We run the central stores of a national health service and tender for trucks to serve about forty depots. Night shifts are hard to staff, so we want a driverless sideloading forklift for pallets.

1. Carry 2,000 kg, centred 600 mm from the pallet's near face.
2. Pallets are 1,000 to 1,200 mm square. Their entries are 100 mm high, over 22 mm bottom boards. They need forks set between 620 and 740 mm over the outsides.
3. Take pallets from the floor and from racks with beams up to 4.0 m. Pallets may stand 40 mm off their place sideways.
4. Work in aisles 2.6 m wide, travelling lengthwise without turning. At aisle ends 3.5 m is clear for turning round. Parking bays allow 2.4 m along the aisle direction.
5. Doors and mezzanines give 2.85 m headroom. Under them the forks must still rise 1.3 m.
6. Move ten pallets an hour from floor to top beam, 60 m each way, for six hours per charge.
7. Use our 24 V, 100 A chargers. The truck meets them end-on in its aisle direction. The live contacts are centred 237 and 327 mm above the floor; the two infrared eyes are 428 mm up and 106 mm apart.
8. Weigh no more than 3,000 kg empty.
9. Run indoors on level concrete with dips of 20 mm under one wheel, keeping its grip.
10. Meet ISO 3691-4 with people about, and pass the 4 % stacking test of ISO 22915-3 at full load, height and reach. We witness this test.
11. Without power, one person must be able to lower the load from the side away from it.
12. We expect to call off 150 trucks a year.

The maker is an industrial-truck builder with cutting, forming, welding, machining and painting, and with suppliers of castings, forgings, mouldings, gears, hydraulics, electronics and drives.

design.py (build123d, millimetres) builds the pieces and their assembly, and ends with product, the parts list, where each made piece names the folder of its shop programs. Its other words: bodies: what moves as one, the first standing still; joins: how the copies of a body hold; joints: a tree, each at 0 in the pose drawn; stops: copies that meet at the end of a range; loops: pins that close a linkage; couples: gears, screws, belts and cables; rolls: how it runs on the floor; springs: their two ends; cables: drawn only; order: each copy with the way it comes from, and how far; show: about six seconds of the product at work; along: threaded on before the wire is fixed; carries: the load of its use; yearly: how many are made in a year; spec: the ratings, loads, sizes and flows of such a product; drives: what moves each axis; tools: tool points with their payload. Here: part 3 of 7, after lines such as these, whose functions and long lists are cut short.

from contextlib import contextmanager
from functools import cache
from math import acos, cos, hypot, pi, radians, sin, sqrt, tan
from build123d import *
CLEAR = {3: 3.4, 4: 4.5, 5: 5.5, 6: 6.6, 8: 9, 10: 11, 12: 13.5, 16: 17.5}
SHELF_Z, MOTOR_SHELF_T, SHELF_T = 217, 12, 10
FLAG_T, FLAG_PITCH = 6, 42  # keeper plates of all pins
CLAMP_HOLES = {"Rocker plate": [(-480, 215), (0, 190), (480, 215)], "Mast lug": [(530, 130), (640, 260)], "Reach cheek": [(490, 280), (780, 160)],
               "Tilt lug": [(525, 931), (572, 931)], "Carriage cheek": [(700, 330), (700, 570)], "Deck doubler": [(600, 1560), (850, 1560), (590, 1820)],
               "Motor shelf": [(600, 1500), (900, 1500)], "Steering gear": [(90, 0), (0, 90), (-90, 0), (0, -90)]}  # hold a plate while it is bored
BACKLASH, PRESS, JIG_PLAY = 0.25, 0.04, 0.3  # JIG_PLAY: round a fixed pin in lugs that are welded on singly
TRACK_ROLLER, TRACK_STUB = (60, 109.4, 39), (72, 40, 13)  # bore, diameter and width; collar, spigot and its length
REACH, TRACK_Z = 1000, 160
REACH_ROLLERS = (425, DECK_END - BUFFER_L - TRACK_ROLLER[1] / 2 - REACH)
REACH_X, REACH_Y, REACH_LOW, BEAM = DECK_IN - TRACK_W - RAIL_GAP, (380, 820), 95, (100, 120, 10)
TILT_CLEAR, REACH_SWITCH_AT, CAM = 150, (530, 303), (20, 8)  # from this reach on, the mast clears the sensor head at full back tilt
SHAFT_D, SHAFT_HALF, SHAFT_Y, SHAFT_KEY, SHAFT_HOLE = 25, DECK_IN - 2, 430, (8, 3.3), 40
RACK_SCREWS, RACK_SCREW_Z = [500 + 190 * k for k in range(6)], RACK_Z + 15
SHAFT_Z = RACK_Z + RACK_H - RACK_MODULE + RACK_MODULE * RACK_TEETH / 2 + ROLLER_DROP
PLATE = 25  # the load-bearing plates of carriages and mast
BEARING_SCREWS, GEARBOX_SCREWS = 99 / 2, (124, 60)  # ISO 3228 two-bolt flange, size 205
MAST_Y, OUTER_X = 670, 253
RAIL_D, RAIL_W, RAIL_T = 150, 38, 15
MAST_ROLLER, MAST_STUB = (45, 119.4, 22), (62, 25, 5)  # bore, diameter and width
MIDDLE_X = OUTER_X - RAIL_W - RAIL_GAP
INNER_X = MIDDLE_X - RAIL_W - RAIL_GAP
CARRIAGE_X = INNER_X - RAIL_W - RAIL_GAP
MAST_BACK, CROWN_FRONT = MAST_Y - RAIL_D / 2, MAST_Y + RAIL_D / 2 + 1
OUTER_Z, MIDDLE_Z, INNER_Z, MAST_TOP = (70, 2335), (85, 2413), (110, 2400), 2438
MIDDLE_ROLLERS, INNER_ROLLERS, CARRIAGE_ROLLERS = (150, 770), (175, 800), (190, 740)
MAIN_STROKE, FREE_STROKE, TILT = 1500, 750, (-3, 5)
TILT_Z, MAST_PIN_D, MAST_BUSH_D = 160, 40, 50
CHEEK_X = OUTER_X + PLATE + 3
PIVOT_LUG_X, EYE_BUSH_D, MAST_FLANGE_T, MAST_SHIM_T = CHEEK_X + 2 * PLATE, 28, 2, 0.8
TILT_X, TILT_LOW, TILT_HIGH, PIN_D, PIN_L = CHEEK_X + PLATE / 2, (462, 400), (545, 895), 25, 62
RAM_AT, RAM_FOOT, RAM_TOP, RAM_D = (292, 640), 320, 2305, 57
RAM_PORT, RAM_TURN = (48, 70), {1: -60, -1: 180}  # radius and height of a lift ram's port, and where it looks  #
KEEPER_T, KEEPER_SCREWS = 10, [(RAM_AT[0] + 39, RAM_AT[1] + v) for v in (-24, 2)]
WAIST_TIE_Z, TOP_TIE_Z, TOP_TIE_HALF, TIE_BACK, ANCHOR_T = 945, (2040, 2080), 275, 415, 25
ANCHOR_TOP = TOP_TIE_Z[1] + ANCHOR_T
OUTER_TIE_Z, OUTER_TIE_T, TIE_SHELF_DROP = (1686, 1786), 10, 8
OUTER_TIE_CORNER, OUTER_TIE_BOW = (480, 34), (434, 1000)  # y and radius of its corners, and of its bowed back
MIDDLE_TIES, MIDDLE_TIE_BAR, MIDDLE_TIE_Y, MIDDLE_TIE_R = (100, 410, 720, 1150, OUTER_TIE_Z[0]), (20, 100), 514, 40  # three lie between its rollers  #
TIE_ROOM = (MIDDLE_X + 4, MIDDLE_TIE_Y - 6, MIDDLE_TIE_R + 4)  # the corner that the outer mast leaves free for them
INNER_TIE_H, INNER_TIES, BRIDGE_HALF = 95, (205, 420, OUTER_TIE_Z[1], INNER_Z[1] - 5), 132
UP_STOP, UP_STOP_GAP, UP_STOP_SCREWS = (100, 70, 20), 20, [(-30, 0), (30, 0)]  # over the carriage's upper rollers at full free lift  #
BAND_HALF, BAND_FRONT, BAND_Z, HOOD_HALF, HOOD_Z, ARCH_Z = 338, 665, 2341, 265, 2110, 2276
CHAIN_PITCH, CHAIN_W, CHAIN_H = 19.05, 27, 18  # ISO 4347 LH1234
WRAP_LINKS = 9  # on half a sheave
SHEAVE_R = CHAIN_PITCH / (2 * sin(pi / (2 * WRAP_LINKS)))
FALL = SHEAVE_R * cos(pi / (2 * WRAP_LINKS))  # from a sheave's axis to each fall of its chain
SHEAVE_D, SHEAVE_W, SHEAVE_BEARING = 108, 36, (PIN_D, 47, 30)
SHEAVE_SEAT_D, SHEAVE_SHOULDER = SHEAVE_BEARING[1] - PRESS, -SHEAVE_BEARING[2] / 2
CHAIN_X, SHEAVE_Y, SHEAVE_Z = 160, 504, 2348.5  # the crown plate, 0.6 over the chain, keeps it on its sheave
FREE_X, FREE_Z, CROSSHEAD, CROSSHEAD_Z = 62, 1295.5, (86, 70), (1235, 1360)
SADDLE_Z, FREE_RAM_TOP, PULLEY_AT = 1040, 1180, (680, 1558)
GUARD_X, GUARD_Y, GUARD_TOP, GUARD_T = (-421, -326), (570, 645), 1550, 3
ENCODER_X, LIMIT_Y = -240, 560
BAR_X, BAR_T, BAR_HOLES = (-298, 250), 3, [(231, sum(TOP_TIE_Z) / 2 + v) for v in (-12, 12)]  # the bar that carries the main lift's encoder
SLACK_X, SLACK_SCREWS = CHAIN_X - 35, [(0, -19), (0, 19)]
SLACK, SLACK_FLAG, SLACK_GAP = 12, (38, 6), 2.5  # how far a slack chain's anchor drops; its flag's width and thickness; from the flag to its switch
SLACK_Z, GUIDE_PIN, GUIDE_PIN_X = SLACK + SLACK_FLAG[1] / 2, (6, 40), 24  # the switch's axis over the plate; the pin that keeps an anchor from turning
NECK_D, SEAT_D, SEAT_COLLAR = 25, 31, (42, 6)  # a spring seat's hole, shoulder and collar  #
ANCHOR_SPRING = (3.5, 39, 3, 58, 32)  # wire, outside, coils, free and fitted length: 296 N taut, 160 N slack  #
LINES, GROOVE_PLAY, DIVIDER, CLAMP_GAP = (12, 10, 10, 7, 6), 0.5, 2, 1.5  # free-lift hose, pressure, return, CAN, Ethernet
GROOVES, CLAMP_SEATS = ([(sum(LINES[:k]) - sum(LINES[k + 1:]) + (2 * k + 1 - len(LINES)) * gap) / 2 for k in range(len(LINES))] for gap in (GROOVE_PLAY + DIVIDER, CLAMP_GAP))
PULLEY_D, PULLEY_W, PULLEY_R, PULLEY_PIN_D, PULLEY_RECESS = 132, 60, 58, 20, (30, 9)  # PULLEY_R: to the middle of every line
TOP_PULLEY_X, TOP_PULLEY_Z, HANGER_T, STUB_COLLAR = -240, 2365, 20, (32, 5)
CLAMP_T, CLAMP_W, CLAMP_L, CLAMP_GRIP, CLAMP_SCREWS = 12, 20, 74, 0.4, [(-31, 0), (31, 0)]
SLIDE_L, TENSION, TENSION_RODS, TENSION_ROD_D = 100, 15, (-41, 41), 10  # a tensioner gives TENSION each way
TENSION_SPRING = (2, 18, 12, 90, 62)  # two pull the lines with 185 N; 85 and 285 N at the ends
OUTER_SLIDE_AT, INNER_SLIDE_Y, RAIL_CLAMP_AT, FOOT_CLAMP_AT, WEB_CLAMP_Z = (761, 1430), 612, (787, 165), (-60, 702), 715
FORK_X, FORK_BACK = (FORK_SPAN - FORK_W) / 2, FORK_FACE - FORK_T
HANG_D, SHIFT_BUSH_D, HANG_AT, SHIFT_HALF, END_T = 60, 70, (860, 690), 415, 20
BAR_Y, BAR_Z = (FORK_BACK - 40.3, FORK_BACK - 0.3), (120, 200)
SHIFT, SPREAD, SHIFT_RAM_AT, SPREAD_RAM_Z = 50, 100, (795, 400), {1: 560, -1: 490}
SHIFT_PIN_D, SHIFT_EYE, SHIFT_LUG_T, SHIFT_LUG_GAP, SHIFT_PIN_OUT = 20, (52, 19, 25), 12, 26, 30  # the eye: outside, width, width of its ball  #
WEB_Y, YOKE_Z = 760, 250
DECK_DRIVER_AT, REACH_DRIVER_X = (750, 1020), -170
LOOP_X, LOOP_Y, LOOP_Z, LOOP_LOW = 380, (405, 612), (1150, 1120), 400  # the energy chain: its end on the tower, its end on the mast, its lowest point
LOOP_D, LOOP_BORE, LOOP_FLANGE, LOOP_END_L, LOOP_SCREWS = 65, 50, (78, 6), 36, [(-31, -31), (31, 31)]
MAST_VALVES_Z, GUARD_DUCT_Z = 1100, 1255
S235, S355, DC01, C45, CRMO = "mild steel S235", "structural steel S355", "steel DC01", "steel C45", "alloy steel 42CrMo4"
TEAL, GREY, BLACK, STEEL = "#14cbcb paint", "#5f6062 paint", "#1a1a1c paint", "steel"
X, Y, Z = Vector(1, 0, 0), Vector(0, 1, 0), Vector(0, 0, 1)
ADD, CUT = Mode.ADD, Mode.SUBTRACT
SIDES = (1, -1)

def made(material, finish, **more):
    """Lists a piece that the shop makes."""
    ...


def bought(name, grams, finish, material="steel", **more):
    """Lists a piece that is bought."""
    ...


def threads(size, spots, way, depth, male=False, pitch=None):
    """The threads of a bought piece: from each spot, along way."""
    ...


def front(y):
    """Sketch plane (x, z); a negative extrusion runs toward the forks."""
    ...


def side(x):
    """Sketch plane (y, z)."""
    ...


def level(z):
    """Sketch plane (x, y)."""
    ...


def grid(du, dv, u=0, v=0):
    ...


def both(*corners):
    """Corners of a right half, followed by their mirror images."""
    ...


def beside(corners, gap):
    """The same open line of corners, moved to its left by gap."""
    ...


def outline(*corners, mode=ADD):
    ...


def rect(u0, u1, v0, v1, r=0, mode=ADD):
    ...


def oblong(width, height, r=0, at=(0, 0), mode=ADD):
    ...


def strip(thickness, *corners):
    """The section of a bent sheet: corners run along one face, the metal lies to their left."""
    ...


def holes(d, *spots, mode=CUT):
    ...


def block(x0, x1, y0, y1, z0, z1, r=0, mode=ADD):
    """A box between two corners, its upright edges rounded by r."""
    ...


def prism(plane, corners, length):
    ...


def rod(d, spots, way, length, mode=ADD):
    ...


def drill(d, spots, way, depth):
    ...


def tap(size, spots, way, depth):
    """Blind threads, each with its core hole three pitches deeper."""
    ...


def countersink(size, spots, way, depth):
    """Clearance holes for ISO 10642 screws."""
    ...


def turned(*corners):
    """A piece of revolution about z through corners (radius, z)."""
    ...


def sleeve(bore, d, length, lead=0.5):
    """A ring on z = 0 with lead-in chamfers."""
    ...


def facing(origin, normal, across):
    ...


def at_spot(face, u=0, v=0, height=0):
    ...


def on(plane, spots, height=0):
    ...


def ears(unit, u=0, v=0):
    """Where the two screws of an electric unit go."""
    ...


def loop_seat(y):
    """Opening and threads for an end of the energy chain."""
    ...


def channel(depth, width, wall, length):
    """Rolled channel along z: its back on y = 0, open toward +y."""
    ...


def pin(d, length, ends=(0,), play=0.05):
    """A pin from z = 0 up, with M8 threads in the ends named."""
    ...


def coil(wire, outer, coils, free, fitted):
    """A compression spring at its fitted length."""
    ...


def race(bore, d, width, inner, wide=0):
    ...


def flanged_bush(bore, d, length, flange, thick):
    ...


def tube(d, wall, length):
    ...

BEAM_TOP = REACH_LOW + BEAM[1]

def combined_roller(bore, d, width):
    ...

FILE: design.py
@bought("combined mast roller 45 x 119.4 x 22, full-complement, C0 65 kN, sealed, with side thrust face", 1500, STEEL)
def make_roller():
    """Carries 17.5 kN at most, and presses its rail with 790 MPa."""
    return combined_roller(*MAST_ROLLER)


@bought("combined roller 60 x 109.4 x 39, full-complement, C0 130 kN, sealed, with side thrust face", 1900, STEEL)
def make_reach_roller():
    """A front one carries 37 kN, and presses its track with 850 MPa."""
    return combined_roller(*TRACK_ROLLER)


SWITCH_SCREWS, SWITCH_OUT = (-22, 22), 14

@made(S355, GREY)
def make_reach_side():
    with BuildPart() as piece:
        y0, y1 = REACH_Y
        with BuildSketch(side(REACH_X - PLATE)):
            outline((y0, REACH_LOW - 8), (y1 + 8, REACH_LOW - 8, 15), (y1 + 8, 240, 15), (620, 240, 40), (560, 395, 30), (y0, 395, 30))
            holes(SHAFT_HOLE, (SHAFT_Y, SHAFT_Z))
            holes(TRACK_STUB[1], *[(y, TRACK_Z) for y in REACH_ROLLERS])
            holes(10, *[(SHAFT_Y, SHAFT_Z + way * BEARING_SCREWS) for way in SIDES])
            holes(5, *[(REACH_SWITCH_AT[0] + v, REACH_SWITCH_AT[1]) for v in SWITCH_SCREWS])
            holes(30, (RACK_SCREWS[0], RACK_SCREW_Z))  # for the rack's first screw
            oblong(100, 50, 24, (MAST_Y - FLAG_PITCH / 2, TILT_Z), CUT)  # the mast pin and its flag go in through here, before the carriage enters its tracks
        extrude(amount=PLATE)
    return piece.part


def beam(length):
    """Rectangular tube along x."""
    with BuildPart() as piece:
        with BuildSketch(side(0)):
            oblong(BEAM[0], BEAM[1], 1.5 * BEAM[2])
            oblong(BEAM[0] - 2 * BEAM[2], BEAM[1] - 2 * BEAM[2], 0.5 * BEAM[2], mode=CUT)
        extrude(amount=length)
    return piece.part


BEAM_L, STRUT_L = 2 * (REACH_X - PLATE), REACH_X - 2 * PLATE - CHEEK_X


@made(S355, GREY)
def make_reach_beam():
    with BuildPart() as piece:
        add(beam(BEAM_L))
        drill(8, on(level(BEAM[1] / 2), grid(*GEARBOX_SCREWS, BEAM_L / 2)), -Z, BEAM[2])
        drill(5, on(level(BEAM[1] / 2), [(BEAM_L / 2 + REACH_DRIVER_X + v, u) for u, v in ears("Servo driver")]), -Z, BEAM[2])
    return piece.part


@made(S355, GREY)
def make_reach_strut():
    return beam(STRUT_L)


@made(S355, GREY)
def make_reach_cheek():
    """Carries the mast's pivot and the foot of a tilt ram."""
    with BuildPart() as piece:
        y0, y1 = REACH_Y
        y, z = TILT_LOW
        with BuildSketch(side(CHEEK_X)):
            outline((y0, BEAM_TOP), (y0 + BEAM[0], BEAM_TOP), (y0 + BEAM[0], REACH_LOW - 8), (y1 + 8, REACH_LOW - 8, 15), (y1 + 8, 240, 15), (580, 240, 50), (y + 30, z - 20, 40), (y + 30, z + 30, 28), (y - 30, z + 30, 28), (y - 30, z - 30, 30), (y0, z - 80, 30))
            holes(32, (SHAFT_Y, SHAFT_Z))
            holes(MAST_PIN_D + JIG_PLAY, (MAST_Y, TILT_Z))
            holes(EYE_BUSH_D, TILT_LOW)
            holes(CLEAR[6], *CLAMP_HOLES["Reach cheek"])
        extrude(amount=PLATE)
    return piece.part


@made(S355, GREY)
def make_pivot_lug():
    """The second seat of a mast pin, which stands out of both toward the mast."""
    with BuildPart() as piece:
        with BuildSketch(side(PIVOT_LUG_X)):
            outline((MAST_Y - 75, BEAM_TOP), (MAST_Y - 60, TILT_Z - 48, 30), (REACH_Y[1] - BEAM[0], TILT_Z - 48), (REACH_Y[1] - BEAM[0], BEAM_TOP))
            holes(MAST_PIN_D + JIG_PLAY, (MAST_Y, TILT_Z))
            holes(8, (MAST_Y - FLAG_PITCH, TILT_Z))
        extrude(amount=PLATE)
    return piece.part


@made(S355, GREY)
def make_reach_deck():
    with BuildPart() as piece:
        block(CHEEK_X + PLATE, REACH_X - PLATE, REACH_Y[0] + 15, REACH_Y[1] - 15, BEAM_TOP, BEAM_TOP + 15)
    return piece.part


# ================================================================ Mast

def rail(length, spigots=()):
    with BuildPart() as piece:
        add(channel(RAIL_D, RAIL_W, RAIL_T, length))
        if spigots:
            drill(MAST_STUB[1], [(0, 0, z) for z in spigots], Y, RAIL_T)
    return piece.part


@made(S355, GREY)
def make_outer_rail():
    return rail(OUTER_Z[1] - OUTER_Z[0])


@made(S355, GREY)
def make_middle_rail():
    return rail(MIDDLE_Z[1] - MIDDLE_Z[0], [z - MIDDLE_Z[0] for z in MIDDLE_ROLLERS])


UP_STOP_Z = round(CARRIAGE_ROLLERS[1] + 2 * FREE_STROKE + MAST_ROLLER[1] / 2) + UP_STOP_GAP + UP_STOP[1] / 2


@made(S355, GREY)
def make_inner_rail():
    with BuildPart() as piece:
        add(rail(INNER_Z[1] - INNER_Z[0], [z - INNER_Z[0] for z in INNER_ROLLERS]))
        drill(12, [(u, 0, UP_STOP_Z - INNER_Z[0]) for u, _ in UP_STOP_SCREWS], Y, RAIL_T)
    return piece.part


@made(S355, "zinc steel")
def make_carriage_stop():
    """Shuts an inner rail's top once the carriage is in; the inner mast can hang on the pair."""
    with BuildPart() as piece:
        with BuildSketch():
            oblong(*UP_STOP[:2], 4)
            holes(CLEAR[12], *UP_STOP_SCREWS)
        extrude(amount=UP_STOP[2])
    return piece.part


LUG_BACK = MIDDLE_TIE_Y - 22


@made(S355, GREY)
def make_mast_lug():
    with BuildPart() as piece:
        with BuildSketch(side(OUTER_X)):
            outline((LUG_BACK, 80), (MAST_BACK + RAIL_D, 80, 20), (MAST_BACK + RAIL_D, RAM_FOOT - 20), (MAST_BACK - 10, RAM_FOOT - 20), (LUG_BACK, 200))
            holes(MAST_BUSH_D, (MAST_Y, TILT_Z))
            holes(CLEAR[6], *CLAMP_HOLES["Mast lug"])
        extrude(amount=PLATE)
    return piece.part


@bought("flanged bronze bush 40 x 50 x 24 with graphite plugs", 180, "bronze", "phosphor bronze")
def make_mast_bush():
    return flanged_bush(MAST_PIN_D + 0.03, MAST_BUSH_D + PRESS, 24, 66, MAST_FLANGE_T)


@bought("shim ring DIN 988, 40 x 50, about 0.8 thick, chosen to suit", 4, STEEL)
def make_mast_shim():
    return sleeve(MAST_PIN_D + 0.1, 50, MAST_SHIM_T, 0.1)


@bought("steel-backed PTFE bush 25 x 28 x 25, 140 MPa", 24, STEEL)
def make_eye_bush():
    return sleeve(PIN_D + 0.02, EYE_BUSH_D + PRESS, PLATE, 0.4)


@made(CRMO, STEEL)
def make_mast_pin():
    return pin(MAST_PIN_D, PIVOT_LUG_X + PLATE - OUTER_X - 1)


@made(S355, GREY)
def make_bottom_tie():
    with BuildPart() as piece:
        block(-OUTER_X, OUTER_X, LUG_BACK, LUG_BACK + 15, 85, 195)
    return piece.part


@made(S355, GREY)
def make_ram_foot():
    with BuildPart() as piece:
        x, y = RAM_AT
        with BuildSketch(level(RAM_FOOT - 20)):
            outline((OUTER_X, y - 40), (x + 36, y - 40, 25), (x + 36, y + 50, 25), (OUTER_X, y + 50))
            holes(CLEAR[16], RAM_AT)
        extrude(amount=20)
    return piece.part


@made(S355, GREY)
def make_waist_tie():
    with BuildPart() as piece:
        with BuildSketch(level(WAIST_TIE_Z)):
            ear, root, tip = -GUARD_X[0], -GUARD_X[1], GUARD_Y[1] + 8  # the ear carries the hose guard
            outline((330, 455, 50), (330, MAST_BACK - 6, 10), *both((OUTER_X, MAST_BACK - 6), (OUTER_X, MAST_BACK), (TIE_ROOM[0], MAST_BACK), TIE_ROOM),
                    (-root, MAST_BACK - 6), (-root, tip), (-ear, tip, 6), (-ear, GUARD_Y[0] - 20, 20), (-330, GUARD_Y[0] - 40, 20), (-330, 455, 50))
        extrude(amount=PLATE)
    return piece.part


@made(S355, GREY)
def make_loop_arm():
    """Carries the energy chain's end, past the right lift ram."""
    with BuildPart() as piece:
        with BuildSketch(level(LOOP_Z[1])):
            half = LOOP_FLANGE[0] / 2 + 2
            back, tip = LOOP_Y[1] - half - 16, LOOP_Y[1] + half
            outline((GUSSET_X, back, 8), (LOOP_X + half, back, 20), (LOOP_X + half, tip, 8), (LOOP_X - half, tip, 8), (LOOP_X - half, MAST_BACK + 8, 10), (OUTER_X, MAST_BACK + 8), (OUTER_X, MAST_BACK), (GUSSET_X, MAST_BACK))
            loop_seat(LOOP_Y[1])
        extrude(amount=SHELF_T)
    return piece.part


GUSSET_X, GUSSET, WAIST_BAR = OUTER_X - PLATE, (135, 150, 50), (480, 20, 70)  # length, height at the rail and at its end


@made(S355, GREY)
def make_mast_gusset():
    """Leads the pull of a tilt ram or of a chain into an outer rail."""
    with BuildPart() as piece:
        length, high, low = GUSSET
        with BuildSketch(side(GUSSET_X)):
            outline((MAST_BACK, 0), (MAST_BACK, high), (MAST_BACK - 20, high, 8), (MAST_BACK - length, low, 8), (MAST_BACK - length, 0))
        extrude(amount=PLATE)
    return piece.part


@made(S355, GREY)
def make_waist_bar():
    with BuildPart() as piece:
        y, thickness, height = WAIST_BAR
        block(-GUSSET_X, GUSSET_X, y, y + thickness, 0, height)
    return piece.part


@made(S355, GREY)
def make_tilt_lug():
    with BuildPart() as piece:
        y, z = TILT_HIGH
        with BuildSketch(side(CHEEK_X)):
            outline((y - 32, WAIST_TIE_Z), (y - 28, z - 29, 24), (y + 28, z - 29, 24), (y + 42, WAIST_TIE_Z))
            holes(EYE_BUSH_D, TILT_HIGH)
            holes(CLEAR[6], *CLAMP_HOLES["Tilt lug"])
        extrude(amount=PLATE)
    return piece.part


def u_bar(half, back, ends, z0, z1, thickness, radius):
    """A plate bent to a U that opens toward the forks."""
    section = [(-half, ends), (-half, back, radius), (half, back, radius), (half, ends)]
    add(prism(level(z0), section + beside(section, thickness)[::-1], z1 - z0))


OUTER_TIE_LINE = [(-OUTER_X, MAST_BACK), (-OUTER_X, *OUTER_TIE_CORNER), (0, *OUTER_TIE_BOW), (OUTER_X, *OUTER_TIE_CORNER), (OUTER_X, MAST_BACK)]


@made(S355, GREY)
def make_outer_tie():
    with BuildPart() as piece:
        with BuildSketch(level(OUTER_TIE_Z[0])):
            strip(OUTER_TIE_T, *OUTER_TIE_LINE)
        extrude(amount=OUTER_TIE_Z[1] - OUTER_TIE_Z[0])
    return piece.part


@made(S355, GREY)
def make_tie_shelf():
    """One inside each edge of the outer tie keeps the rails from spreading."""
    with BuildPart() as piece:
        with BuildSketch():
            outline(*beside(OUTER_TIE_LINE, OUTER_TIE_T), *both((TIE_ROOM[0], MAST_BACK), TIE_ROOM, (60, TIE_ROOM[1] - 10, 1500)))
        extrude(amount=SHELF_T)
    return piece.part


ENCODER_FEET, ENCODER_WIRE = [(26, 0), (44, 0)], (-35, 22.5, 8)
MAIN_ENCODER = at_spot(front(TIE_BACK - BAR_T), ENCODER_X, sum(TOP_TIE_Z) / 2)
FREE_ENCODER = facing((-21, WEB_Y, 162), -Y, -X)


@made(S355, GREY)
def make_top_tie():
    with BuildPart() as piece:
        z = sum(TOP_TIE_Z) / 2
        u_bar(TOP_TIE_HALF, TIE_BACK, MAST_BACK - 4, *TOP_TIE_Z, 10, 34)
        drill(5, on(MAIN_ENCODER, ENCODER_FEET, -BAR_T) + on(front(TIE_BACK), BAR_HOLES), Y, 10)
        drill(5, [(TOP_TIE_HALF, LIMIT_Y + v, z) for v in SWITCH_SCREWS], -X, 10)
    return piece.part


SLACK_LEAD_AT = (70, SHEAVE_Y - FALL)


@made(S355, GREY)
def make_top_bridge():
    """Joins the anchor plates inside the top tie, and takes the side thrust of the middle mast's upper rollers."""
    with BuildPart() as piece:
        with BuildSketch(level(TOP_TIE_Z[1] - PLATE)):
            rect(-BRIDGE_HALF, BRIDGE_HALF, TIE_BACK + 10, TIE_ROOM[1])
            holes(8, *both(SLACK_LEAD_AT))
        extrude(amount=PLATE)
    return piece.part


@made(S235, GREY)
def make_encoder_bar():
    with BuildPart() as piece:
        with BuildSketch(front(TIE_BACK)):
            rect(*BAR_X, *TOP_TIE_Z, 8)
            holes(CLEAR[5], *BAR_HOLES, *[(p.X, p.Z) for p in on(MAIN_ENCODER, ENCODER_FEET)])
        extrude(amount=BAR_T)
    return piece.part


SADDLE_BACK = MAST_BACK - 22
ANCHOR_AT, RAM_SEAT_R = (CHAIN_X, SHEAVE_Y - FALL), RAM_D / 2 + 0.3


@made(S355, GREY)
def make_anchor_plate():
    """Takes a chain's pull, and steadies a lift ram in a seat that is open toward the forks."""
    with BuildPart() as piece:
        x, y = RAM_AT
        inner = SLACK_X - 35
        with BuildSketch(level(TOP_TIE_Z[1])):
            outline((inner, TIE_BACK, 8), (TOP_TIE_HALF, TIE_BACK, 34), (TOP_TIE_HALF, y - 50, 10), (x + 49, y - 42, 16), (x + 49, y + 14, 6), (x + RAM_SEAT_R, y + 14), (x + RAM_SEAT_R, y),
                    (x - RAM_SEAT_R, y), (x - RAM_SEAT_R, y + 14), (OUTER_X, y + 14), (OUTER_X, MAST_BACK), (TIE_ROOM[0], MAST_BACK), TIE_ROOM, (inner, TIE_ROOM[1] - 8, 15))
            holes(2 * RAM_SEAT_R, RAM_AT)
            holes(NECK_D, ANCHOR_AT)
            holes(GUIDE_PIN[0], (ANCHOR_AT[0] + GUIDE_PIN_X, ANCHOR_AT[1]))
            holes(8, *KEEPER_SCREWS)
            holes(5, *[(SLACK_X + u, ANCHOR_AT[1] + v) for u, v in SLACK_SCREWS])
        extrude(amount=ANCHOR_T)
    return piece.part


@made(S235, GREY)
def make_ram_keeper():
    """Hooks round a lift ram and shuts its seat; without it the ram comes out forward."""
    with BuildPart() as piece:
        x, y = RAM_AT
        with BuildSketch(level(ANCHOR_TOP)):
            outline((x + RAM_SEAT_R, y - 34), (x + 49, y - 34, 6), (x + 49, y + 10, 20), (x + 24, y + 38, 20), (x - 37, y + 38, 34), (x - 37, y), (x + RAM_SEAT_R, y))
            holes(2 * RAM_SEAT_R, RAM_AT)
            holes(CLEAR[8], *KEEPER_SCREWS)
        extrude(amount=KEEPER_T)
    return piece.part


@bought("inductive slack-chain switch 24 V on a foot, 4 mm range", 70, "#2a2b2e paint", "aluminium")
def make_chain_switch():
    """Is shut while it sees a main chain anchor's flag, which drops out of its sight when the chain goes slack."""
    with BuildPart() as piece:
        block(-10, 10, -25, 25, 0, 4, 3)
        block(-10, 10, -11, 11, 4, 38, 2)
        rod(12, [(10, 0, SLACK_Z)], X, CHAIN_X - SLACK_FLAG[0] / 2 - SLACK_GAP - SLACK_X - 10)
        drill(CLEAR[5], on(level(0), SLACK_SCREWS), Z, 4)
    return piece.part


MIDDLE_TIE_LINE = both((MIDDLE_X, MAST_BACK), (MIDDLE_X, MIDDLE_TIE_Y, MIDDLE_TIE_R))[::-1]


@made(S355, GREY)
def make_middle_tie():
    with BuildPart() as piece:
        with BuildSketch():
            strip(MIDDLE_TIE_BAR[0], *MIDDLE_TIE_LINE)
        extrude(amount=MIDDLE_TIE_BAR[1])
    return piece.part


@made(S355, GREY)
def make_crown_plate():
    with BuildPart() as piece:
        half, front_edge, free = BAND_HALF - 8, CROWN_FRONT, INNER_X + 3
        with BuildSketch(level(MIDDLE_Z[1])):
            outline(*both((half, TIE_BACK + 8, 37), (half, BAND_FRONT), (OUTER_X + 22, BAND_FRONT + 10, 10), (OUTER_X + 22, front_edge, 6), (free, front_edge), (free, SADDLE_BACK - 4, 4), (120, SADDLE_BACK - 4, 6), (120, 540, 10)))
        extrude(amount=MAST_TOP - MIDDLE_Z[1])
        countersink(12, on(level(MAST_TOP), both(RAM_AT)), -Z, MAST_TOP - MIDDLE_Z[1])
    return piece.part


@made(S235, GREY)
def make_crown_band():
    with BuildPart() as piece:
        u_bar(BAND_HALF, TIE_BACK, BAND_FRONT, BAND_Z, MAST_TOP, 8, 45)
        add(prism(front(TIE_BACK + 10), both((240, BAND_Z), (142, BAND_Z + 31), (142, MAST_TOP - 12), (134, MAST_TOP - 12), (134, BAND_Z + 31)), 12), mode=CUT)
        add(prism(side(-BAND_HALF), [(BAND_FRONT - 50, BAND_Z), (BAND_FRONT, BAND_Z), (BAND_FRONT, BAND_Z + 26)], 2 * BAND_HALF), mode=CUT)
    return piece.part


@made(S235, GREY)
def make_hood():
    with BuildPart() as piece:
        u_bar(HOOD_HALF, TIE_BACK + 10, MAST_BACK - 4, HOOD_Z, MIDDLE_Z[1], 8, 28)
        add(prism(front(TIE_BACK + 20), both((204, HOOD_Z), (180, ARCH_Z, 34)), 12), mode=CUT)
        add(prism(side(-HOOD_HALF), [(540, 2170, 8), (MAST_BACK, 2170), (MAST_BACK, 2250), (540, 2250, 8)], 2 * HOOD_HALF), mode=CUT)
    return piece.part


SHEAVE_GAP, SHEAVE_PLAY = SHEAVE_W + 2, 0.5  # the play: on each side of a main sheave's bearing, between its welded cheeks
SHEAVE_CHEEK_T, CROWN_GUSSET_T, SHEAVE_PIN_X = (PIN_L - SHEAVE_GAP) / 2, 20, CHAIN_X - PIN_L / 2 - SHEAVE_PLAY


@made(S355, GREY)
def make_sheave_cheek():
    with BuildPart() as piece:
        with BuildSketch(side(0)):
            outline((SHEAVE_Y - 45, MIDDLE_Z[1]), (SHEAVE_Y - 34, SHEAVE_Z - 36, 30), (SHEAVE_Y + 28, SHEAVE_Z - 36, 30), (SHEAVE_Y + 28, MIDDLE_Z[1]))
            holes(PIN_D + JIG_PLAY, (SHEAVE_Y, SHEAVE_Z))
            holes(8, (SHEAVE_Y, SHEAVE_Z + FLAG_PITCH))
        extrude(amount=SHEAVE_CHEEK_T)
    return piece.part


@made(S355, GREY)
def make_crown_gusset():
    """A sheave's outer cheek, which leads the chain's pull into a middle rail."""
    with BuildPart() as piece:
        with BuildSketch(side(0)):
            outline((SHEAVE_Y - 45, MIDDLE_Z[1]), (SHEAVE_Y - 34, SHEAVE_Z - 32, 30), (MAST_BACK - 20, ARCH_Z + 4, 10), (MAST_BACK, ARCH_Z + 4), (MAST_BACK, MIDDLE_Z[1]))
            holes(PIN_D + JIG_PLAY, (SHEAVE_Y, SHEAVE_Z))
        extrude(amount=CROWN_GUSSET_T)
    return piece.part


def sheave_body(bore):
    half, groove, root, seat = SHEAVE_W / 2, CHAIN_W / 2 + 0.5, SHEAVE_R - CHAIN_H / 2 - 0.2, bore / 2
    rim, mouth = SHEAVE_D / 2, SHEAVE_SEAT_D / 2 + 1
    return turned((21, -half), (rim, -half), (rim, -groove), (root, -groove), (root, groove), (rim, groove), (rim, half), (mouth, half), (seat, half - mouth + seat),
                  (seat, SHEAVE_SHOULDER), (21, SHEAVE_SHOULDER))


@made(C45, "blackened steel")
def make_sheave():
    """Its tread is hardened: the chain's plates bear on it with their edges."""
    return sheave_body(SHEAVE_SEAT_D)


SHEAVE_ROLLERS = "sealed full-complement sheave bearing 25 x 47 x 30, inner ring 38 wide"


@bought(SHEAVE_ROLLERS, 130, STEEL)
def make_sheave_bearing_outer():
    return race(*SHEAVE_BEARING, inner=False)


@bought(SHEAVE_ROLLERS, 110, STEEL)
def make_sheave_bearing_inner():
    return race(*SHEAVE_BEARING, inner=True, wide=(SHEAVE_GAP - SHEAVE_BEARING[2]) / 2)


@made(CRMO, STEEL)
def make_clevis_pin():
    return pin(PIN_D, PIN_L, play=0.04)


def leaf_chain(back_links, front_links):
    turns = [pi * (k + 0.5) / WRAP_LINKS for k in range(WRAP_LINKS)]
    pins = ([(-FALL, CHAIN_PITCH * (0.5 - k)) for k in range(back_links, 0, -1)] + [(-SHEAVE_R * cos(t), SHEAVE_R * sin(t)) for t in turns]
            + [(FALL, CHAIN_PITCH * (0.5 - k)) for k in range(1, front_links + 1)])
    with BuildSketch() as leaf:
        holes(CHAIN_H, (0, 0), (CHAIN_PITCH, 0), mode=ADD)
        rect(0, CHAIN_PITCH, -6, 6)
    half, plates = CHAIN_W / 2, []
    for k, (a, b) in enumerate(zip(pins, pins[1:])):
        for x0, x1 in ([(-9, -2.5), (2.5, 9)] if k % 2 else [(-half + 1.5, -9), (-2.5, 2.5), (9, half - 1.5)]):
            plane = facing((x0, *a), X, (0, b[0] - a[0], b[1] - a[1]))
            plates.append(Solid.extrude(plane * leaf.face(), X * (x1 - x0)))
    with BuildPart() as piece:
        add(plates)
        rod(6, on(side(-half), pins), X, CHAIN_W)
    return piece.part


MAIN_LINKS, FREE_LINKS = (8, 34), (7, 7)


@bought("leaf chain LH1234, 19.05 pitch, 75 kN, 133 pitches, for the main lift", 1900, "blackened steel")
def make_main_chain():
    return leaf_chain(*MAIN_LINKS)


@bought("leaf chain LH1234, 19.05 pitch, 75 kN, 67 pitches, for the free lift", 1000, "blackened steel")
def make_free_chain():
    return leaf_chain(*FREE_LINKS)


ANCHOR_H, ANCHOR_PIN, LONG_ANCHOR, YOKE_ANCHOR, SHORT_ANCHOR, SLEEVE_L, ANCHOR_TUBE = 35, 25, 230, 160, 95, 80, (22, 2.5)
MAIN_PITCHES, FREE_PITCHES = 133, 67


def far_head(sheave_z, pitches, near_head):
    """How high the head of a chain's second anchor stands."""
    return 2 * (sheave_z - ANCHOR_PIN) - near_head - (pitches - WRAP_LINKS) * CHAIN_PITCH


# Each head stands off its plate, so that the nuts can take up 36 mm of a main chain and 62 mm of a free-lift chain.
TOP_HEAD, SADDLE_HEAD = ANCHOR_TOP + 37, SADDLE_Z + PLATE + 36
LOW_HEAD, YOKE_HEAD = far_head(SHEAVE_Z, MAIN_PITCHES, TOP_HEAD), far_head(FREE_Z, FREE_PITCHES, SADDLE_HEAD)


def chain_anchor(length):
    with BuildPart() as piece:
        add(prism(side(-CHAIN_W / 2), [(-10, 0), (10, 0), (10, ANCHOR_H, 8), (-10, ANCHOR_H, 8)], CHAIN_W))
        rod(7, [(-CHAIN_W / 2 - 1.5, 0, ANCHOR_PIN)], X, CHAIN_W + 3)
        rod(16, [(0, 0, 0)], -Z, length)
    return piece.part


@bought("leaf chain anchor M16 x 230", 475, "zinc steel", threads=threads(16, [(0, 0, 0)], -Z, LONG_ANCHOR, True))
def make_long_anchor():
    return chain_anchor(LONG_ANCHOR)


@bought("leaf chain anchor M16 x 160", 370, "zinc steel", threads=threads(16, [(0, 0, 0)], -Z, YOKE_ANCHOR, True))
def make_yoke_anchor():
    return chain_anchor(YOKE_ANCHOR)


@bought("leaf chain anchor M16 x 95", 275, "zinc steel", threads=threads(16, [(0, 0, 0)], -Z, SHORT_ANCHOR, True))
def make_short_anchor():
    return chain_anchor(SHORT_ANCHOR)


@made(S235, "zinc steel")
def make_anchor_sleeve():
    return tube(*ANCHOR_TUBE, SLEEVE_L)


SEAT_L = ANCHOR_SPRING[4] + SEAT_COLLAR[1]


@made(C45, "zinc steel")
def make_spring_seat():
    """A taut chain holds its shoulder, z = 0, against the plate; its neck slides in the plate and carries the flag."""
    bore, neck, top, seat = CLEAR[16] / 2, NECK_D / 2 - 0.2, PLATE + SLACK, -ANCHOR_SPRING[4]
    return turned((bore, -SEAT_L), (SEAT_COLLAR[0] / 2, -SEAT_L), (SEAT_COLLAR[0] / 2, seat), (SEAT_D / 2, seat), (SEAT_D / 2, 0), (neck, 0), (neck, top - 0.5), (neck - 0.5, top), (bore, top))


@made("spring steel", "zinc steel")
def make_anchor_spring():
    """Pushes a slack chain's anchor down until the flag lies on the plate; an unladen chain pulls with 1.6 kN or more."""
    return coil(*ANCHOR_SPRING)


@made(S235, "zinc steel")
def make_slack_flag():
    with BuildPart() as piece:
        with BuildSketch():
            holes(SLACK_FLAG[0], (0, 0), mode=ADD)
            SlotCenterPoint((GUIDE_PIN_X / 2, 0), (GUIDE_PIN_X, 0), 19)
            holes(CLEAR[16], (0, 0))
            holes(CLEAR[6], (GUIDE_PIN_X, 0))
        extrude(amount=SLACK_FLAG[1])
    return piece.part


@bought("ISO2338 6x40", 9, STEEL)
def make_guide_pin():
    r, length = GUIDE_PIN[0] / 2, GUIDE_PIN[1]
    return turned((0, 0), (r - 0.6, 0), (r, 0.6), (r, length - 0.6), (r - 0.6, length), (0, length))


LOW_ANCHOR_AT, SADDLE_ANCHOR_AT, YOKE_ANCHOR_AT = (CHAIN_X, SHEAVE_Y + FALL), (FREE_X, MAST_Y - FALL), (FREE_X, MAST_Y + FALL)
FREE_LUG_Y, FOOT_FRONT, LINE_WAY = MAST_Y - 82, MAST_Y + 60, (32, INNER_SLIDE_Y - 10)  # half width and rear edge of the openings for the lines
FOOT_CLAMP = facing((*FOOT_CLAMP_AT, INNER_Z[0] - PLATE - CLAMP_T), -Z, X)


@made(S355, GREY)
def make_inner_foot():
    with BuildPart() as piece:
        with BuildSketch(level(INNER_Z[0] - PLATE)):
            back = MIDDLE_TIE_Y + MIDDLE_TIE_BAR[0] + 5
            outline(*both((INNER_X + 12, back, 12), (INNER_X + 12, MAST_BACK - 6, 4), (INNER_X, MAST_BACK - 6), (INNER_X, MAST_BACK + RAIL_D), (CARRIAGE_X, MAST_BACK + RAIL_D), (CARRIAGE_X - 15, FOOT_FRONT)))
            oblong(34, 60, 8, (FREE_ENCODER.from_local_coords(ENCODER_WIRE).X, FOOT_FRONT))  # holds the end of the encoder's wire
            rect(FOOT_CLAMP_AT[0] - LINE_WAY[0], FOOT_CLAMP_AT[0] + LINE_WAY[0], LINE_WAY[1], LINE_WAY[1] + 36, 8, CUT)
            holes(CLEAR[16], *both(LOW_ANCHOR_AT), (0, MAST_Y))
        extrude(amount=PLATE)
        tap(5, on(FOOT_CLAMP, CLAMP_SCREWS, -CLAMP_T), Z, 13)
    return piece.part


@made(S355, GREY)
def make_saddle():
    """Ties the inner rails, anchors the free-lift chains and steadies their ram."""
    with BuildPart() as piece:
        with BuildSketch(level(SADDLE_Z)):
            outline(*both((115, 545, 10), (115, SADDLE_BACK, 8), (INNER_X, SADDLE_BACK), (INNER_X, MAST_BACK), (98, MAST_BACK), (88, MAST_Y - 30, 8), (LINE_WAY[0], MAST_Y - 30, 8), (*LINE_WAY, 8)))
            holes(CLEAR[16], *both(SADDLE_ANCHOR_AT))
            holes(10, (0, FREE_LUG_Y))
        extrude(amount=PLATE)
    return piece.part


@made(S355, GREY)
def make_inner_tie():
    """One stiffens the foot, one the saddle, and three more join the rails; z = 0 is its upper edge."""
    with BuildPart() as piece:
        block(-INNER_X + 4, INNER_X - 4, MAST_BACK - 20, MAST_BACK, -INNER_TIE_H, 0)
    return piece.part


# ---- Rams: each stands on z = 0; the piston meets both ends of its bore

def ram_barrel(d, bore, rod_d, length, room):
    return turned((0, 0), (d / 2, 0), (d / 2, length), (rod_d / 2 + 0.04, length), (rod_d / 2 + 0.04, room[1]), (bore / 2, room[1]), (bore / 2, room[0]), (0, room[0]))


def ram_rod(bore, rod_d, piston, length):
    return turned((0, piston[0]), (bore / 2 - 0.04, piston[0]), (bore / 2 - 0.04, piston[1]), (rod_d / 2, piston[1]), (rod_d / 2, length), (0, length))


MAIN_RAM = "single-acting hydraulic cylinder, bore 45, rod 36, stroke 1500, 210 bar, with burst valve"
MAIN_L, MAIN_ROD_L, MAIN_ROOM = RAM_TOP - RAM_FOOT, MIDDLE_Z[1] - RAM_FOOT, 330


@bought(MAIN_RAM, 16000, GREY, threads=threads(16, [(0, 0, 0)], Z, 26))
def make_lift_ram():
    with BuildPart() as piece:
        add(ram_barrel(RAM_D, 45, 36, MAIN_L, (MAIN_ROOM, MAIN_ROOM + 40 + MAIN_STROKE)))
        add(turned((RAM_D / 2 - 1, MAIN_L - 50), (34, MAIN_L - 50), (34, MAIN_L - 10), (31, MAIN_L - 10), (31, MAIN_L), (RAM_D / 2 - 1, MAIN_L)))
        block(RAM_D / 2 - 4, RAM_PORT[0] + 12, -12, 12, RAM_PORT[1] - 30, RAM_PORT[1], 4)  # port, with the burst valve
        drill(16, [(0, 0, 0)], Z, 26)
    return piece.part


@bought(MAIN_RAM, 14000, "chrome", threads=threads(12, [(0, 0, MAIN_ROD_L)], -Z, 26))
def make_lift_rod():
    with BuildPart() as piece:
        add(ram_rod(45, 36, (MAIN_ROOM, MAIN_ROOM + 40), MAIN_ROD_L))
        drill(12, [(0, 0, MAIN_ROD_L)], -Z, 26)
    return piece.part


FREE_RAM = "single-acting hydraulic cylinder, bore 65, rod 50, stroke 750, 210 bar, with burst valve"
FREE_L, FREE_ROD_L, FREE_ROOM = FREE_RAM_TOP - INNER_Z[0], CROSSHEAD_Z[0] - INNER_Z[0], 200
FREE_PORT = (-52, 160)  # x and height


@bought(FREE_RAM, 17000, GREY, threads=threads(16, [(0, 0, 0)], Z, 26))
def make_free_ram():
    with BuildPart() as piece:
        add(ram_barrel(80, 65, 50, FREE_L, (FREE_ROOM, FREE_ROOM + 40 + FREE_STROKE)))
        z = SADDLE_Z + PLATE - INNER_Z[0]
        with BuildSketch(level(z)):  # the lug, with a window for the lines
            rect(-42, 42, FREE_LUG_Y - MAST_Y - 14, -10, 6)
            rect(-LINE_WAY[0], LINE_WAY[0], LINE_WAY[1] - MAST_Y, -43, 4, CUT)
            holes(72, (0, 0))
        extrude(amount=12)
        block(FREE_PORT[0] - 12, -36, -12, 12, FREE_PORT[1], FREE_PORT[1] + 30, 4)  # port, with the burst valve
        drill(CLEAR[10], [(0, FREE_LUG_Y - MAST_Y, z)], Z, 12)
        drill(16, [(0, 0, 0)], Z, 26)
    return piece.part


@bought(FREE_RAM, 13000, "chrome", threads=threads(20, [(0, 0, FREE_ROD_L)], Z, 22, True))
def make_free_rod():
    with BuildPart() as piece:
        add(ram_rod(65, 50, (FREE_ROOM, FREE_ROOM + 40), FREE_ROD_L))
        rod(20, [(0, 0, FREE_ROD_L)], Z, 22)
    return piece.part


TILT_RAM = "double-acting hydraulic cylinder, bore 80, rod 35, stroke 34, 210 bar, clevis ends, with load-holding valve and built-in position sensor"
TILT_RAM_D = 92
TILT_L = hypot(TILT_HIGH[0] - TILT_LOW[0], TILT_HIGH[1] - TILT_LOW[1])


def tilt_length(angle):
    y, z, a = TILT_HIGH[0] - MAST_Y, TILT_HIGH[1] - TILT_Z, radians(angle)
    return hypot(MAST_Y + y * cos(a) - z * sin(a) - TILT_LOW[0], TILT_Z + y * sin(a) + z * cos(a) - TILT_LOW[1])


TILT_STROKE = (tilt_length(TILT[1]) - TILT_L, tilt_length(TILT[0]) - TILT_L)

def clevis(z, way):
    """A fork about a pin along x at height z; its root lies toward way."""
    add(prism(side(-PIN_L / 2), [(-28, z - way * 28, 27), (28, z - way * 28, 27), (28, z + way * 66), (-28, z + way * 66)], PIN_L))
    block(-PLATE / 2 - 1.5, PLATE / 2 + 1.5, -30, 30, z - way * 30, z + way * 46, mode=CUT)
    drill(PIN_D, [(-PIN_L / 2, 0, z)], X, PIN_L)
    drill(8, [(PIN_L / 2, 0, z + way * FLAG_PITCH)], -X, 17)


@bought(TILT_RAM, 9000, GREY, threads=threads(8, [(PIN_L / 2, 0, FLAG_PITCH)], -X, 17))
def make_tilt_ram():
    with BuildPart() as piece:
        add(Pos(0, 0, 66) * ram_barrel(TILT_RAM_D, 80, 35, 260, (140 + TILT_STROKE[0] - 0.1, 170 + TILT_STROKE[1] + 0.1)))
        clevis(0, 1)
    return piece.part


@bought(TILT_RAM, 4000, "chrome", threads=threads(8, [(PIN_L / 2, 0, TILT_L - FLAG_PITCH)], -X, 17))
def make_tilt_rod():
    with BuildPart() as piece:
        add(ram_rod(80, 35, (206, 236), TILT_L - 66))
        clevis(TILT_L, -1)
    return piece.part


SHIFT_RAM = "double-acting hydraulic cylinder, bore 40, rod 22, stroke 100, 210 bar, a spherical bearing eye at each end, with built-in position sensor"
SPREAD_RAM = "double-acting hydraulic cylinder, bore 32, long rod 20, stroke 100, 210 bar, with built-in position sensor"
SHIFT_SIZE, SPREAD_SIZE = (52, 40, 22), (46, 32, 20)  # barrel, bore, rod
SPREAD_ROOM, SPREAD_ROD_L = 40, SHIFT_HALF + FORK_X - 15
SHIFT_PINS = (CARRIAGE_X + SHIFT_PIN_OUT, SHIFT_HALF + END_T + SHIFT_PIN_OUT)
SHIFT_ROD_L, SHIFT_BARREL, SHIFT_ROOM = SHIFT_PINS[1] - SHIFT_PINS[0], (28, 165), 20  # the barrel: where it starts, and its length


def ball_eye(z):
    d, width, ball = SHIFT_EYE
    rod(d, [(-width / 2, 0, z)], X, width)
    rod(SHIFT_PIN_D + 8, [(-ball / 2, 0, z)], X, ball)
    drill(SHIFT_PIN_D, [(-ball / 2, 0, z)], X, ball)


@bought(SHIFT_RAM, 2100, GREY)
def make_shift_ram():
    """Pulls with 17.5 kN; the laden frame needs 9 kN. Its eyes follow the frame's sag, so the gland bears no side load."""
    with BuildPart() as piece:
        start, length = SHIFT_BARREL
        add(Pos(0, 0, start) * ram_barrel(*SHIFT_SIZE, length, (SHIFT_ROOM, SHIFT_ROOM + 20 + 2 * SHIFT)))
        block(-SHIFT_EYE[1] / 2, SHIFT_EYE[1] / 2, -18, 18, 0, start)
        ball_eye(0)
    return piece.part


@bought(SHIFT_RAM, 950, "chrome")
def make_shift_rod():
    with BuildPart() as piece:
        piston = SHIFT_BARREL[0] + SHIFT_ROOM + SHIFT
        add(ram_rod(*SHIFT_SIZE[1:], (piston, piston + 20), SHIFT_ROD_L - 18))
        ball_eye(SHIFT_ROD_L)
    return piece.part


@bought(SPREAD_RAM, 1600, GREY, threads=threads(10, [(0, 0, 0)], Z, 20))
def make_spread_ram():
    with BuildPart() as piece:
        add(ram_barrel(*SPREAD_SIZE, 200, (SPREAD_ROOM, SPREAD_ROOM + 20 + SPREAD)))
        drill(10, [(0, 0, 0)], Z, 20)
    return piece.part


@bought(SPREAD_RAM, 1500, "chrome", threads=threads(10, [(0, 0, SPREAD_ROD_L)], -Z, 22))
def make_spread_rod():
    with BuildPart() as piece:
        add(ram_rod(*SPREAD_SIZE[1:], (SPREAD_ROOM, SPREAD_ROOM + 20), SPREAD_ROD_L))
        drill(10, [(0, 0, SPREAD_ROD_L)], -Z, 22)
    return piece.part


# ---- Free-lift head

TOWER_SCREWS, TOWER_Z = grid(0, 44)[:2], (CROSSHEAD_Z[1] + 8, 1646)
TOWER_BAR = (6, 80)
TOWER_HALF = PULLEY_W / 2 + 1 + TOWER_BAR[0]
TOWER_LINE = both((TOWER_HALF, TOWER_Z[0]), (TOWER_HALF, TOWER_Z[1], 14))


@made(S355, GREY)
def make_crosshead():
    with BuildPart() as piece:
        height = CROSSHEAD_Z[1] - CROSSHEAD_Z[0]
        block(-CROSSHEAD[0] / 2, CROSSHEAD[0] / 2, -CROSSHEAD[1] / 2, CROSSHEAD[1] / 2, 0, height)
        drill(PIN_D, [(-CROSSHEAD[0] / 2, 0, FREE_Z - CROSSHEAD_Z[0])], X, CROSSHEAD[0])
        tap(20, [(0, 0, 0)], Z, 26)
        tap(8, on(level(height), TOWER_SCREWS), -Z, 18)
    return piece.part


CROSS_PIN_L = 2 * FREE_X + SHEAVE_GAP - 0.4


@made(CRMO, STEEL)
def make_crosshead_pin():
    return pin(PIN_D, CROSS_PIN_L, (0, 1), 0.04)


@made(S235, GREY)
def make_chain_guard():
    with BuildPart() as piece:
        with BuildSketch(level(CROSSHEAD_Z[1])):
            oblong(2 * FREE_X + SHEAVE_W, 86, 8, (0, PULLEY_AT[0]))
            holes(CLEAR[8], *[(u, v + MAST_Y) for u, v in TOWER_SCREWS])
        extrude(amount=8)
    return piece.part


@made(S235, GREY)
def make_pulley_tower():
    with BuildPart() as piece:
        with BuildSketch(front(PULLEY_AT[0])):
            strip(TOWER_BAR[0], *TOWER_LINE)
        extrude(amount=TOWER_BAR[1] / 2, both=True)
        for s in SIDES:
            countersink(8, [(s * TOWER_HALF, *PULLEY_AT)], -X * s, TOWER_BAR[0])
    return piece.part


@made("acetal (POM)", "black plastic")
def make_hose_pulley():
    """Each line has its own groove, and all run on one radius."""
    half, rim, bore, recess = PULLEY_W / 2, PULLEY_D / 2, PULLEY_PIN_D / 2 + 0.1, PULLEY_W / 2 - PULLEY_RECESS[1]
    grooves = []
    for d, z in zip(LINES, GROOVES):
        low, high, root = z - (d + GROOVE_PLAY) / 2, z + (d + GROOVE_PLAY) / 2, PULLEY_R - d / 2
        grooves += [(rim, low), (root, low), (root, high), (rim, high)]
    return turned((bore, -half), (rim, -half), *grooves, (rim, half), (PULLEY_RECESS[0] / 2, half), (PULLEY_RECESS[0] / 2, recess), (bore, recess))


@made(C45, STEEL)
def make_pulley_pin():
    return pin(PULLEY_PIN_D, PULLEY_W + 2, (0, 1))


# ---- The top pulley, and what holds the lines  #

TOP_PULLEY = Vector(TOP_PULLEY_X, CROWN_FRONT + STUB_COLLAR[1] + 0.5 + PULLEY_W / 2, TOP_PULLEY_Z)
STUB_END = STUB_COLLAR[1] + PULLEY_W - PULLEY_RECESS[1] + 1


@made(S355, GREY)
def make_pulley_hanger():
    """Hangs under the crown plate, and ends 10 over the outer rail."""
    with BuildPart() as piece:
        with BuildSketch(front(CROWN_FRONT)):
            outline((TOP_PULLEY_X - 26, MIDDLE_Z[1]), (TOP_PULLEY_X - 26, OUTER_Z[1] + 10, 20), (-MIDDLE_X, OUTER_Z[1] + 10), (-MIDDLE_X, MIDDLE_Z[1]))
            holes(PULLEY_PIN_D, (TOP_PULLEY_X, TOP_PULLEY_Z))
        extrude(amount=HANGER_T)
    return piece.part


@made(S355, GREY)
def make_pulley_stub():
    """Its spigot is plug-welded; z = 0 is the hanger's face."""
    with BuildPart() as piece:
        r, collar, low = PULLEY_PIN_D / 2 - 0.05, STUB_COLLAR[0] / 2, 3 - HANGER_T
        add(turned((0, low), (r - 1, low), (r, low + 1), (r, 0), (collar, 0), (collar, STUB_COLLAR[1]), (r, STUB_COLLAR[1]), (r, STUB_END - 1), (r - 1, STUB_END), (0, STUB_END)))
        tap(8, [(0, 0, STUB_END)], -Z, 18)
    return piece.part


@made(S235, GREY)
def make_pulley_keeper():
    """Stands 3 over the top pulley's rim, so that no line can leave its groove."""
    with BuildPart() as piece:
        block(TOP_PULLEY_X - 26, TOP_PULLEY_X + 26, CROWN_FRONT, TOP_PULLEY.Y + PULLEY_W / 2, MAST_TOP - 4, MAST_TOP)
    return piece.part


def clamp_half(length, rods=()):
    """Under z = 0, with the lines along y; its seats are smaller than the lines, and squeeze them."""
    with BuildPart() as piece:
        with BuildSketch(front(0)):
            outline(*both((length / 2, 0), (length / 2, -CLAMP_T, 2)))
            for d, x in zip(LINES, CLAMP_SEATS):
                holes(d - CLAMP_GRIP, (x, 0))
            for x in rods:
                holes(TENSION_ROD_D + 0.5, (x, 0))
        extrude(amount=CLAMP_W / 2, both=True)
        drill(CLEAR[5], on(level(0), CLAMP_SCREWS), -Z, CLAMP_T)
    return piece.part


@made("acetal (POM)", "black plastic")
def make_line_clamp():
    return clamp_half(CLAMP_L)


@made("acetal (POM)", "black plastic")
def make_line_slide():
    """A pair grips the lines and runs on a tensioner's rods."""
    return clamp_half(SLIDE_L, TENSION_RODS)


RAIL_CLAMP = facing((TOP_PULLEY_X + PULLEY_R, *RAIL_CLAMP_AT), -X, Y)


@made(S235, GREY)
def make_clamp_bracket():
    """Stands on the left inner rail's face, under the top pulley's inner fall."""
    with BuildPart() as piece:
        y, z = RAIL_CLAMP_AT
        with BuildSketch(side(RAIL_CLAMP.origin.X + CLAMP_T)):
            outline((MAST_BACK + RAIL_D, z - 25), (y + CLAMP_L / 2 + 3, z - 12, 6), (y + CLAMP_L / 2 + 3, z + 12, 6), (MAST_BACK + RAIL_D, z + 25))
            holes(5, *[(y + u, z) for u, _ in CLAMP_SCREWS])
        extrude(amount=CLAMP_T)
    return piece.part


TENSION_NECK = 2 * TENSION + CLAMP_W
TENSION_HEAD = TENSION + CLAMP_W + TENSION_SPRING[4]
OUTER_TENSIONER = facing((TOP_PULLEY_X - PULLEY_R, *OUTER_SLIDE_AT), Z, Y)
INNER_TENSIONER = facing((0, INNER_SLIDE_Y, INNER_TIES[1] + SHELF_T), Z, X)


@made(S235, GREY)
def make_tension_shelf():
    """Under z = 0; the lines come up through its gap."""
    with BuildPart() as piece:
        half, back = SLIDE_L / 2 - 2, OUTER_TENSIONER.origin.X + OUTER_X
        with BuildSketch():
            outline(*both((half, back), (half, CLAMP_T, 6), (LINE_WAY[0], CLAMP_T, 3), (LINE_WAY[0], LINE_WAY[1] - INNER_SLIDE_Y, 6)))
            holes(CLEAR[6], *[(x, 0) for x in TENSION_RODS])
        extrude(amount=-SHELF_T)
    return piece.part


@made(C45, "zinc steel")
def make_tension_rod():
    """The slide runs on its neck, between the shelf and the step that carries the spring."""
    with BuildPart() as piece:
        r, step_r, head = TENSION_ROD_D / 2, TENSION_SPRING[1] / 2 - TENSION_SPRING[0] - 0.5, TENSION_SPRING[1] / 2 + 1
        add(turned((0, 0), (r - 0.5, 0), (r, 0.5), (r, TENSION_NECK), (step_r, TENSION_NECK), (step_r, TENSION_HEAD), (head, TENSION_HEAD), (head, TENSION_HEAD + 8), (0, TENSION_HEAD + 8)))
        tap(6, [(0, 0, 0)], Z, 14)
    return piece.part


@made("spring steel", "zinc steel")
def make_tension_spring():
    return coil(*TENSION_SPRING)


@made(S235, BLACK)
def make_hose_guard():
    """A channel with a lid, standing on the waist tie."""
    with BuildPart() as piece:
        (x0, x1), (y0, y1), r, foot = GUARD_X, GUARD_Y, 2 * GUARD_T, WAIST_TIE_Z + PLATE
        with BuildSketch(level(foot)):
            strip(GUARD_T, (x1, y0), (x1, y1, r), (x0, y1, r), (x0, y0))
        extrude(amount=GUARD_TOP - r - foot)
        with BuildSketch(side(x0 + r)):
            strip(GUARD_T, (y1, foot), (y1, GUARD_TOP, r), (y0, GUARD_TOP))
        extrude(amount=x1 - x0 - 2 * r)
        with BuildSketch(front(y1)):
            oblong(56, 60, 10, ((x0 + x1) / 2, GUARD_DUCT_Z))
            holes(CLEAR[5], *ears("Mast valves", (x0 + x1) / 2, MAST_VALVES_Z), mode=ADD)
        extrude(amount=GUARD_T, mode=CUT)
    return piece.part


@bought("draw-wire safety encoder 24 V, CANopen Safety, 2 m", 600, "#55565a paint", "aluminium")
def make_height_encoder():
    with BuildPart() as piece:
        block(-58, 16, -22.5, 22.5, 0, 30, 3)
        block(16, 52, -18.5, 18.5, 0, 4)
        drill(CLEAR[5], on(level(0), ENCODER_FEET), Z, 4)
    return piece.part


@made(S235, GREY)
def make_switch_flag():
    """Stands 4 mm over the mast switch when the mast is down."""
    with BuildPart() as piece:
        block(HOOD_HALF, TOP_TIE_HALF + 26, LIMIT_Y - 15, LIMIT_Y + 15, HOOD_Z + 12.5, HOOD_Z + 16.5)
    return piece.part


@bought("inductive safety switch M18, 24 V, two OSSD outputs, 8 mm range, adjustable in its foot", 120, "#9a9da2 paint", "aluminium")
def make_mast_switch():
    """One tells that the main lift is down, one that the mast has reached out past the sensor head."""
    with BuildPart() as piece:
        block(0, 4, -30, 30, -16, 16)
        block(4, 24, -12, 12, -18, 20)
        rod(18, [(SWITCH_OUT, 0, -62)], Z, 118)
        drill(CLEAR[5], [(0, v, 0) for v in SWITCH_SCREWS], X, 4)
    return piece.part


# ================================================================ Fork carriage

PAD_T, PAD_SCREWS, FACE_Y, FACE_SCREWS = 5, (152, 186), HANG_AT[0] + 55, (650, 730)
CHEEK_MID = CARRIAGE_X - PLATE / 2


@made(S355, GREY)
def make_carriage_cheek():
    with BuildPart() as piece:
        back, low, pad = MAST_BACK + 15, INNER_Z[0], BAR_Y[0] - PAD_T - 0.3
        with BuildSketch(side(CARRIAGE_X - PLATE)):
            outline((back, low), (790, low), (810, low - 14), (FACE_Y + 3, low - 14, 10), (FACE_Y + 3, BAR_Z[0] + 16, 4), (BAR_Y[1] + 1, BAR_Z[0] + 16), (BAR_Y[1] + 1, BAR_Z[0] - 1), (pad, BAR_Z[0] - 1),
                    (pad, 225, 15), (825, 280, 30), (825, 590, 25), (FACE_Y, 628, 8), (FACE_Y, 760, 15), (back, 790, 20))
            holes(SHIFT_BUSH_D, HANG_AT)
            oblong(26, 96, 12, (WEB_Y + 37, VALVES_Z), CUT)  # for hoses
            holes(MAST_STUB[1], *[(MAST_Y, z) for z in CARRIAGE_ROLLERS])
            holes(CLEAR[6], *CLAMP_HOLES["Carriage cheek"])
        extrude(amount=PLATE)
        tap(6, [(CHEEK_MID, pad, z) for z in PAD_SCREWS], -Y, 14)
        tap(8, [(CHEEK_MID, FACE_Y, z) for z in FACE_SCREWS], -Y, 14)
    return piece.part


VALVES_Z, WEB_DUCT_Z = 520, 650
WEB_CLAMP = facing((0, WEB_Y - CLAMP_T, WEB_CLAMP_Z), -Y, X)
YOKE_SWITCH_AT = (FREE_X, YOKE_ANCHOR_AT[1] + SLACK_FLAG[0] / 2 + SLACK_GAP, YOKE_Z + PLATE + SLACK_Z)
YOKE_SWITCH_L = 50


@made(S355, GREY)
def make_carriage_web():
    with BuildPart() as piece:
        with BuildSketch(front(WEB_Y)):
            rect(PLATE - CARRIAGE_X, CARRIAGE_X - PLATE, 130, 760)
            holes(5, *ears("Carriage valves", 0, VALVES_Z))
            holes(5, *[(p.X, p.Z) for p in on(FREE_ENCODER, ENCODER_FEET) + on(WEB_CLAMP, CLAMP_SCREWS)])
            holes(12, *both(YOKE_SWITCH_AT[::2]))  # M12 x 1
            oblong(2 * LINE_WAY[0] + 4, 80, 12, (0, WEB_DUCT_Z), CUT)
        extrude(amount=-20)
    return piece.part


@made(S355, GREY)
def make_carriage_yoke():
    with BuildPart() as piece:
        with BuildSketch(level(YOKE_Z)):
            rect(PLATE - CARRIAGE_X, CARRIAGE_X - PLATE, MAST_Y + 25, WEB_Y)
            holes(90, (0, MAST_Y))
            holes(NECK_D, *both(YOKE_ANCHOR_AT))
            holes(GUIDE_PIN[0], *both((YOKE_ANCHOR_AT[0] + GUIDE_PIN_X, YOKE_ANCHOR_AT[1])))
        extrude(amount=PLATE)
    return piece.part


@bought("inductive slack-chain switch M12 x 1, 24 V, 4 mm range, with its lock nut", 35, "nickel", "brass C360", threads=threads(12, [(0, 0, 0)], Z, WEB_Y + 20 - YOKE_SWITCH_AT[1], True, 1))
def make_yoke_switch():
    """Looks through the carriage's web at a free-lift chain anchor's flag."""
    with BuildPart() as piece:
        rod(12, [(0, 0, 0)], Z, YOKE_SWITCH_L)
        with BuildSketch(level(WEB_Y + 20 - YOKE_SWITCH_AT[1])):
            RegularPolygon(8.5, 6, major_radius=False)
        extrude(amount=4)
    return piece.part


@made(S355, GREY)
def make_shift_lug():
    """A pair holds a pin of the side-shift ram; x = 0 is the face that carries it, and the pin's flag hangs down."""
    with BuildPart() as piece:
        with BuildSketch(front(0)):
            outline((0, -FLAG_PITCH - 18), (SHIFT_PIN_OUT + 22, -FLAG_PITCH - 18, 12), (SHIFT_PIN_OUT + 22, 22, 22), (0, 36))
            holes(SHIFT_PIN_D + JIG_PLAY, (SHIFT_PIN_OUT, 0))
            holes(8, (SHIFT_PIN_OUT, -FLAG_PITCH))
        extrude(amount=-SHIFT_LUG_T)
    return piece.part


SHIFT_PIN_L = SHIFT_LUG_GAP + 2 * SHIFT_LUG_T


@made(CRMO, STEEL)
def make_shift_pin():
    return pin(SHIFT_PIN_D, SHIFT_PIN_L, play=0.04)


@bought("bronze bush 60 x 70 x 25 with graphite plugs", 220, "bronze", "phosphor bronze")
def make_shift_bush():
    return sleeve(HANG_D + 0.03, SHIFT_BUSH_D + PRESS, PLATE, 1)


@bought("self-lubricating slide plate 80 x 25 x 5, bronze with graphite plugs", 80, "bronze", "phosphor bronze")
def make_slide_pad():
    with BuildPart() as piece:
        block(-PLATE / 2, PLATE / 2, BAR_Z[0] + 2, BAR_Z[1] + 2, 0, PAD_T, 2)
        countersink(6, [(0, z, PAD_T) for z in PAD_SCREWS], -Z, PAD_T)
    return piece.part
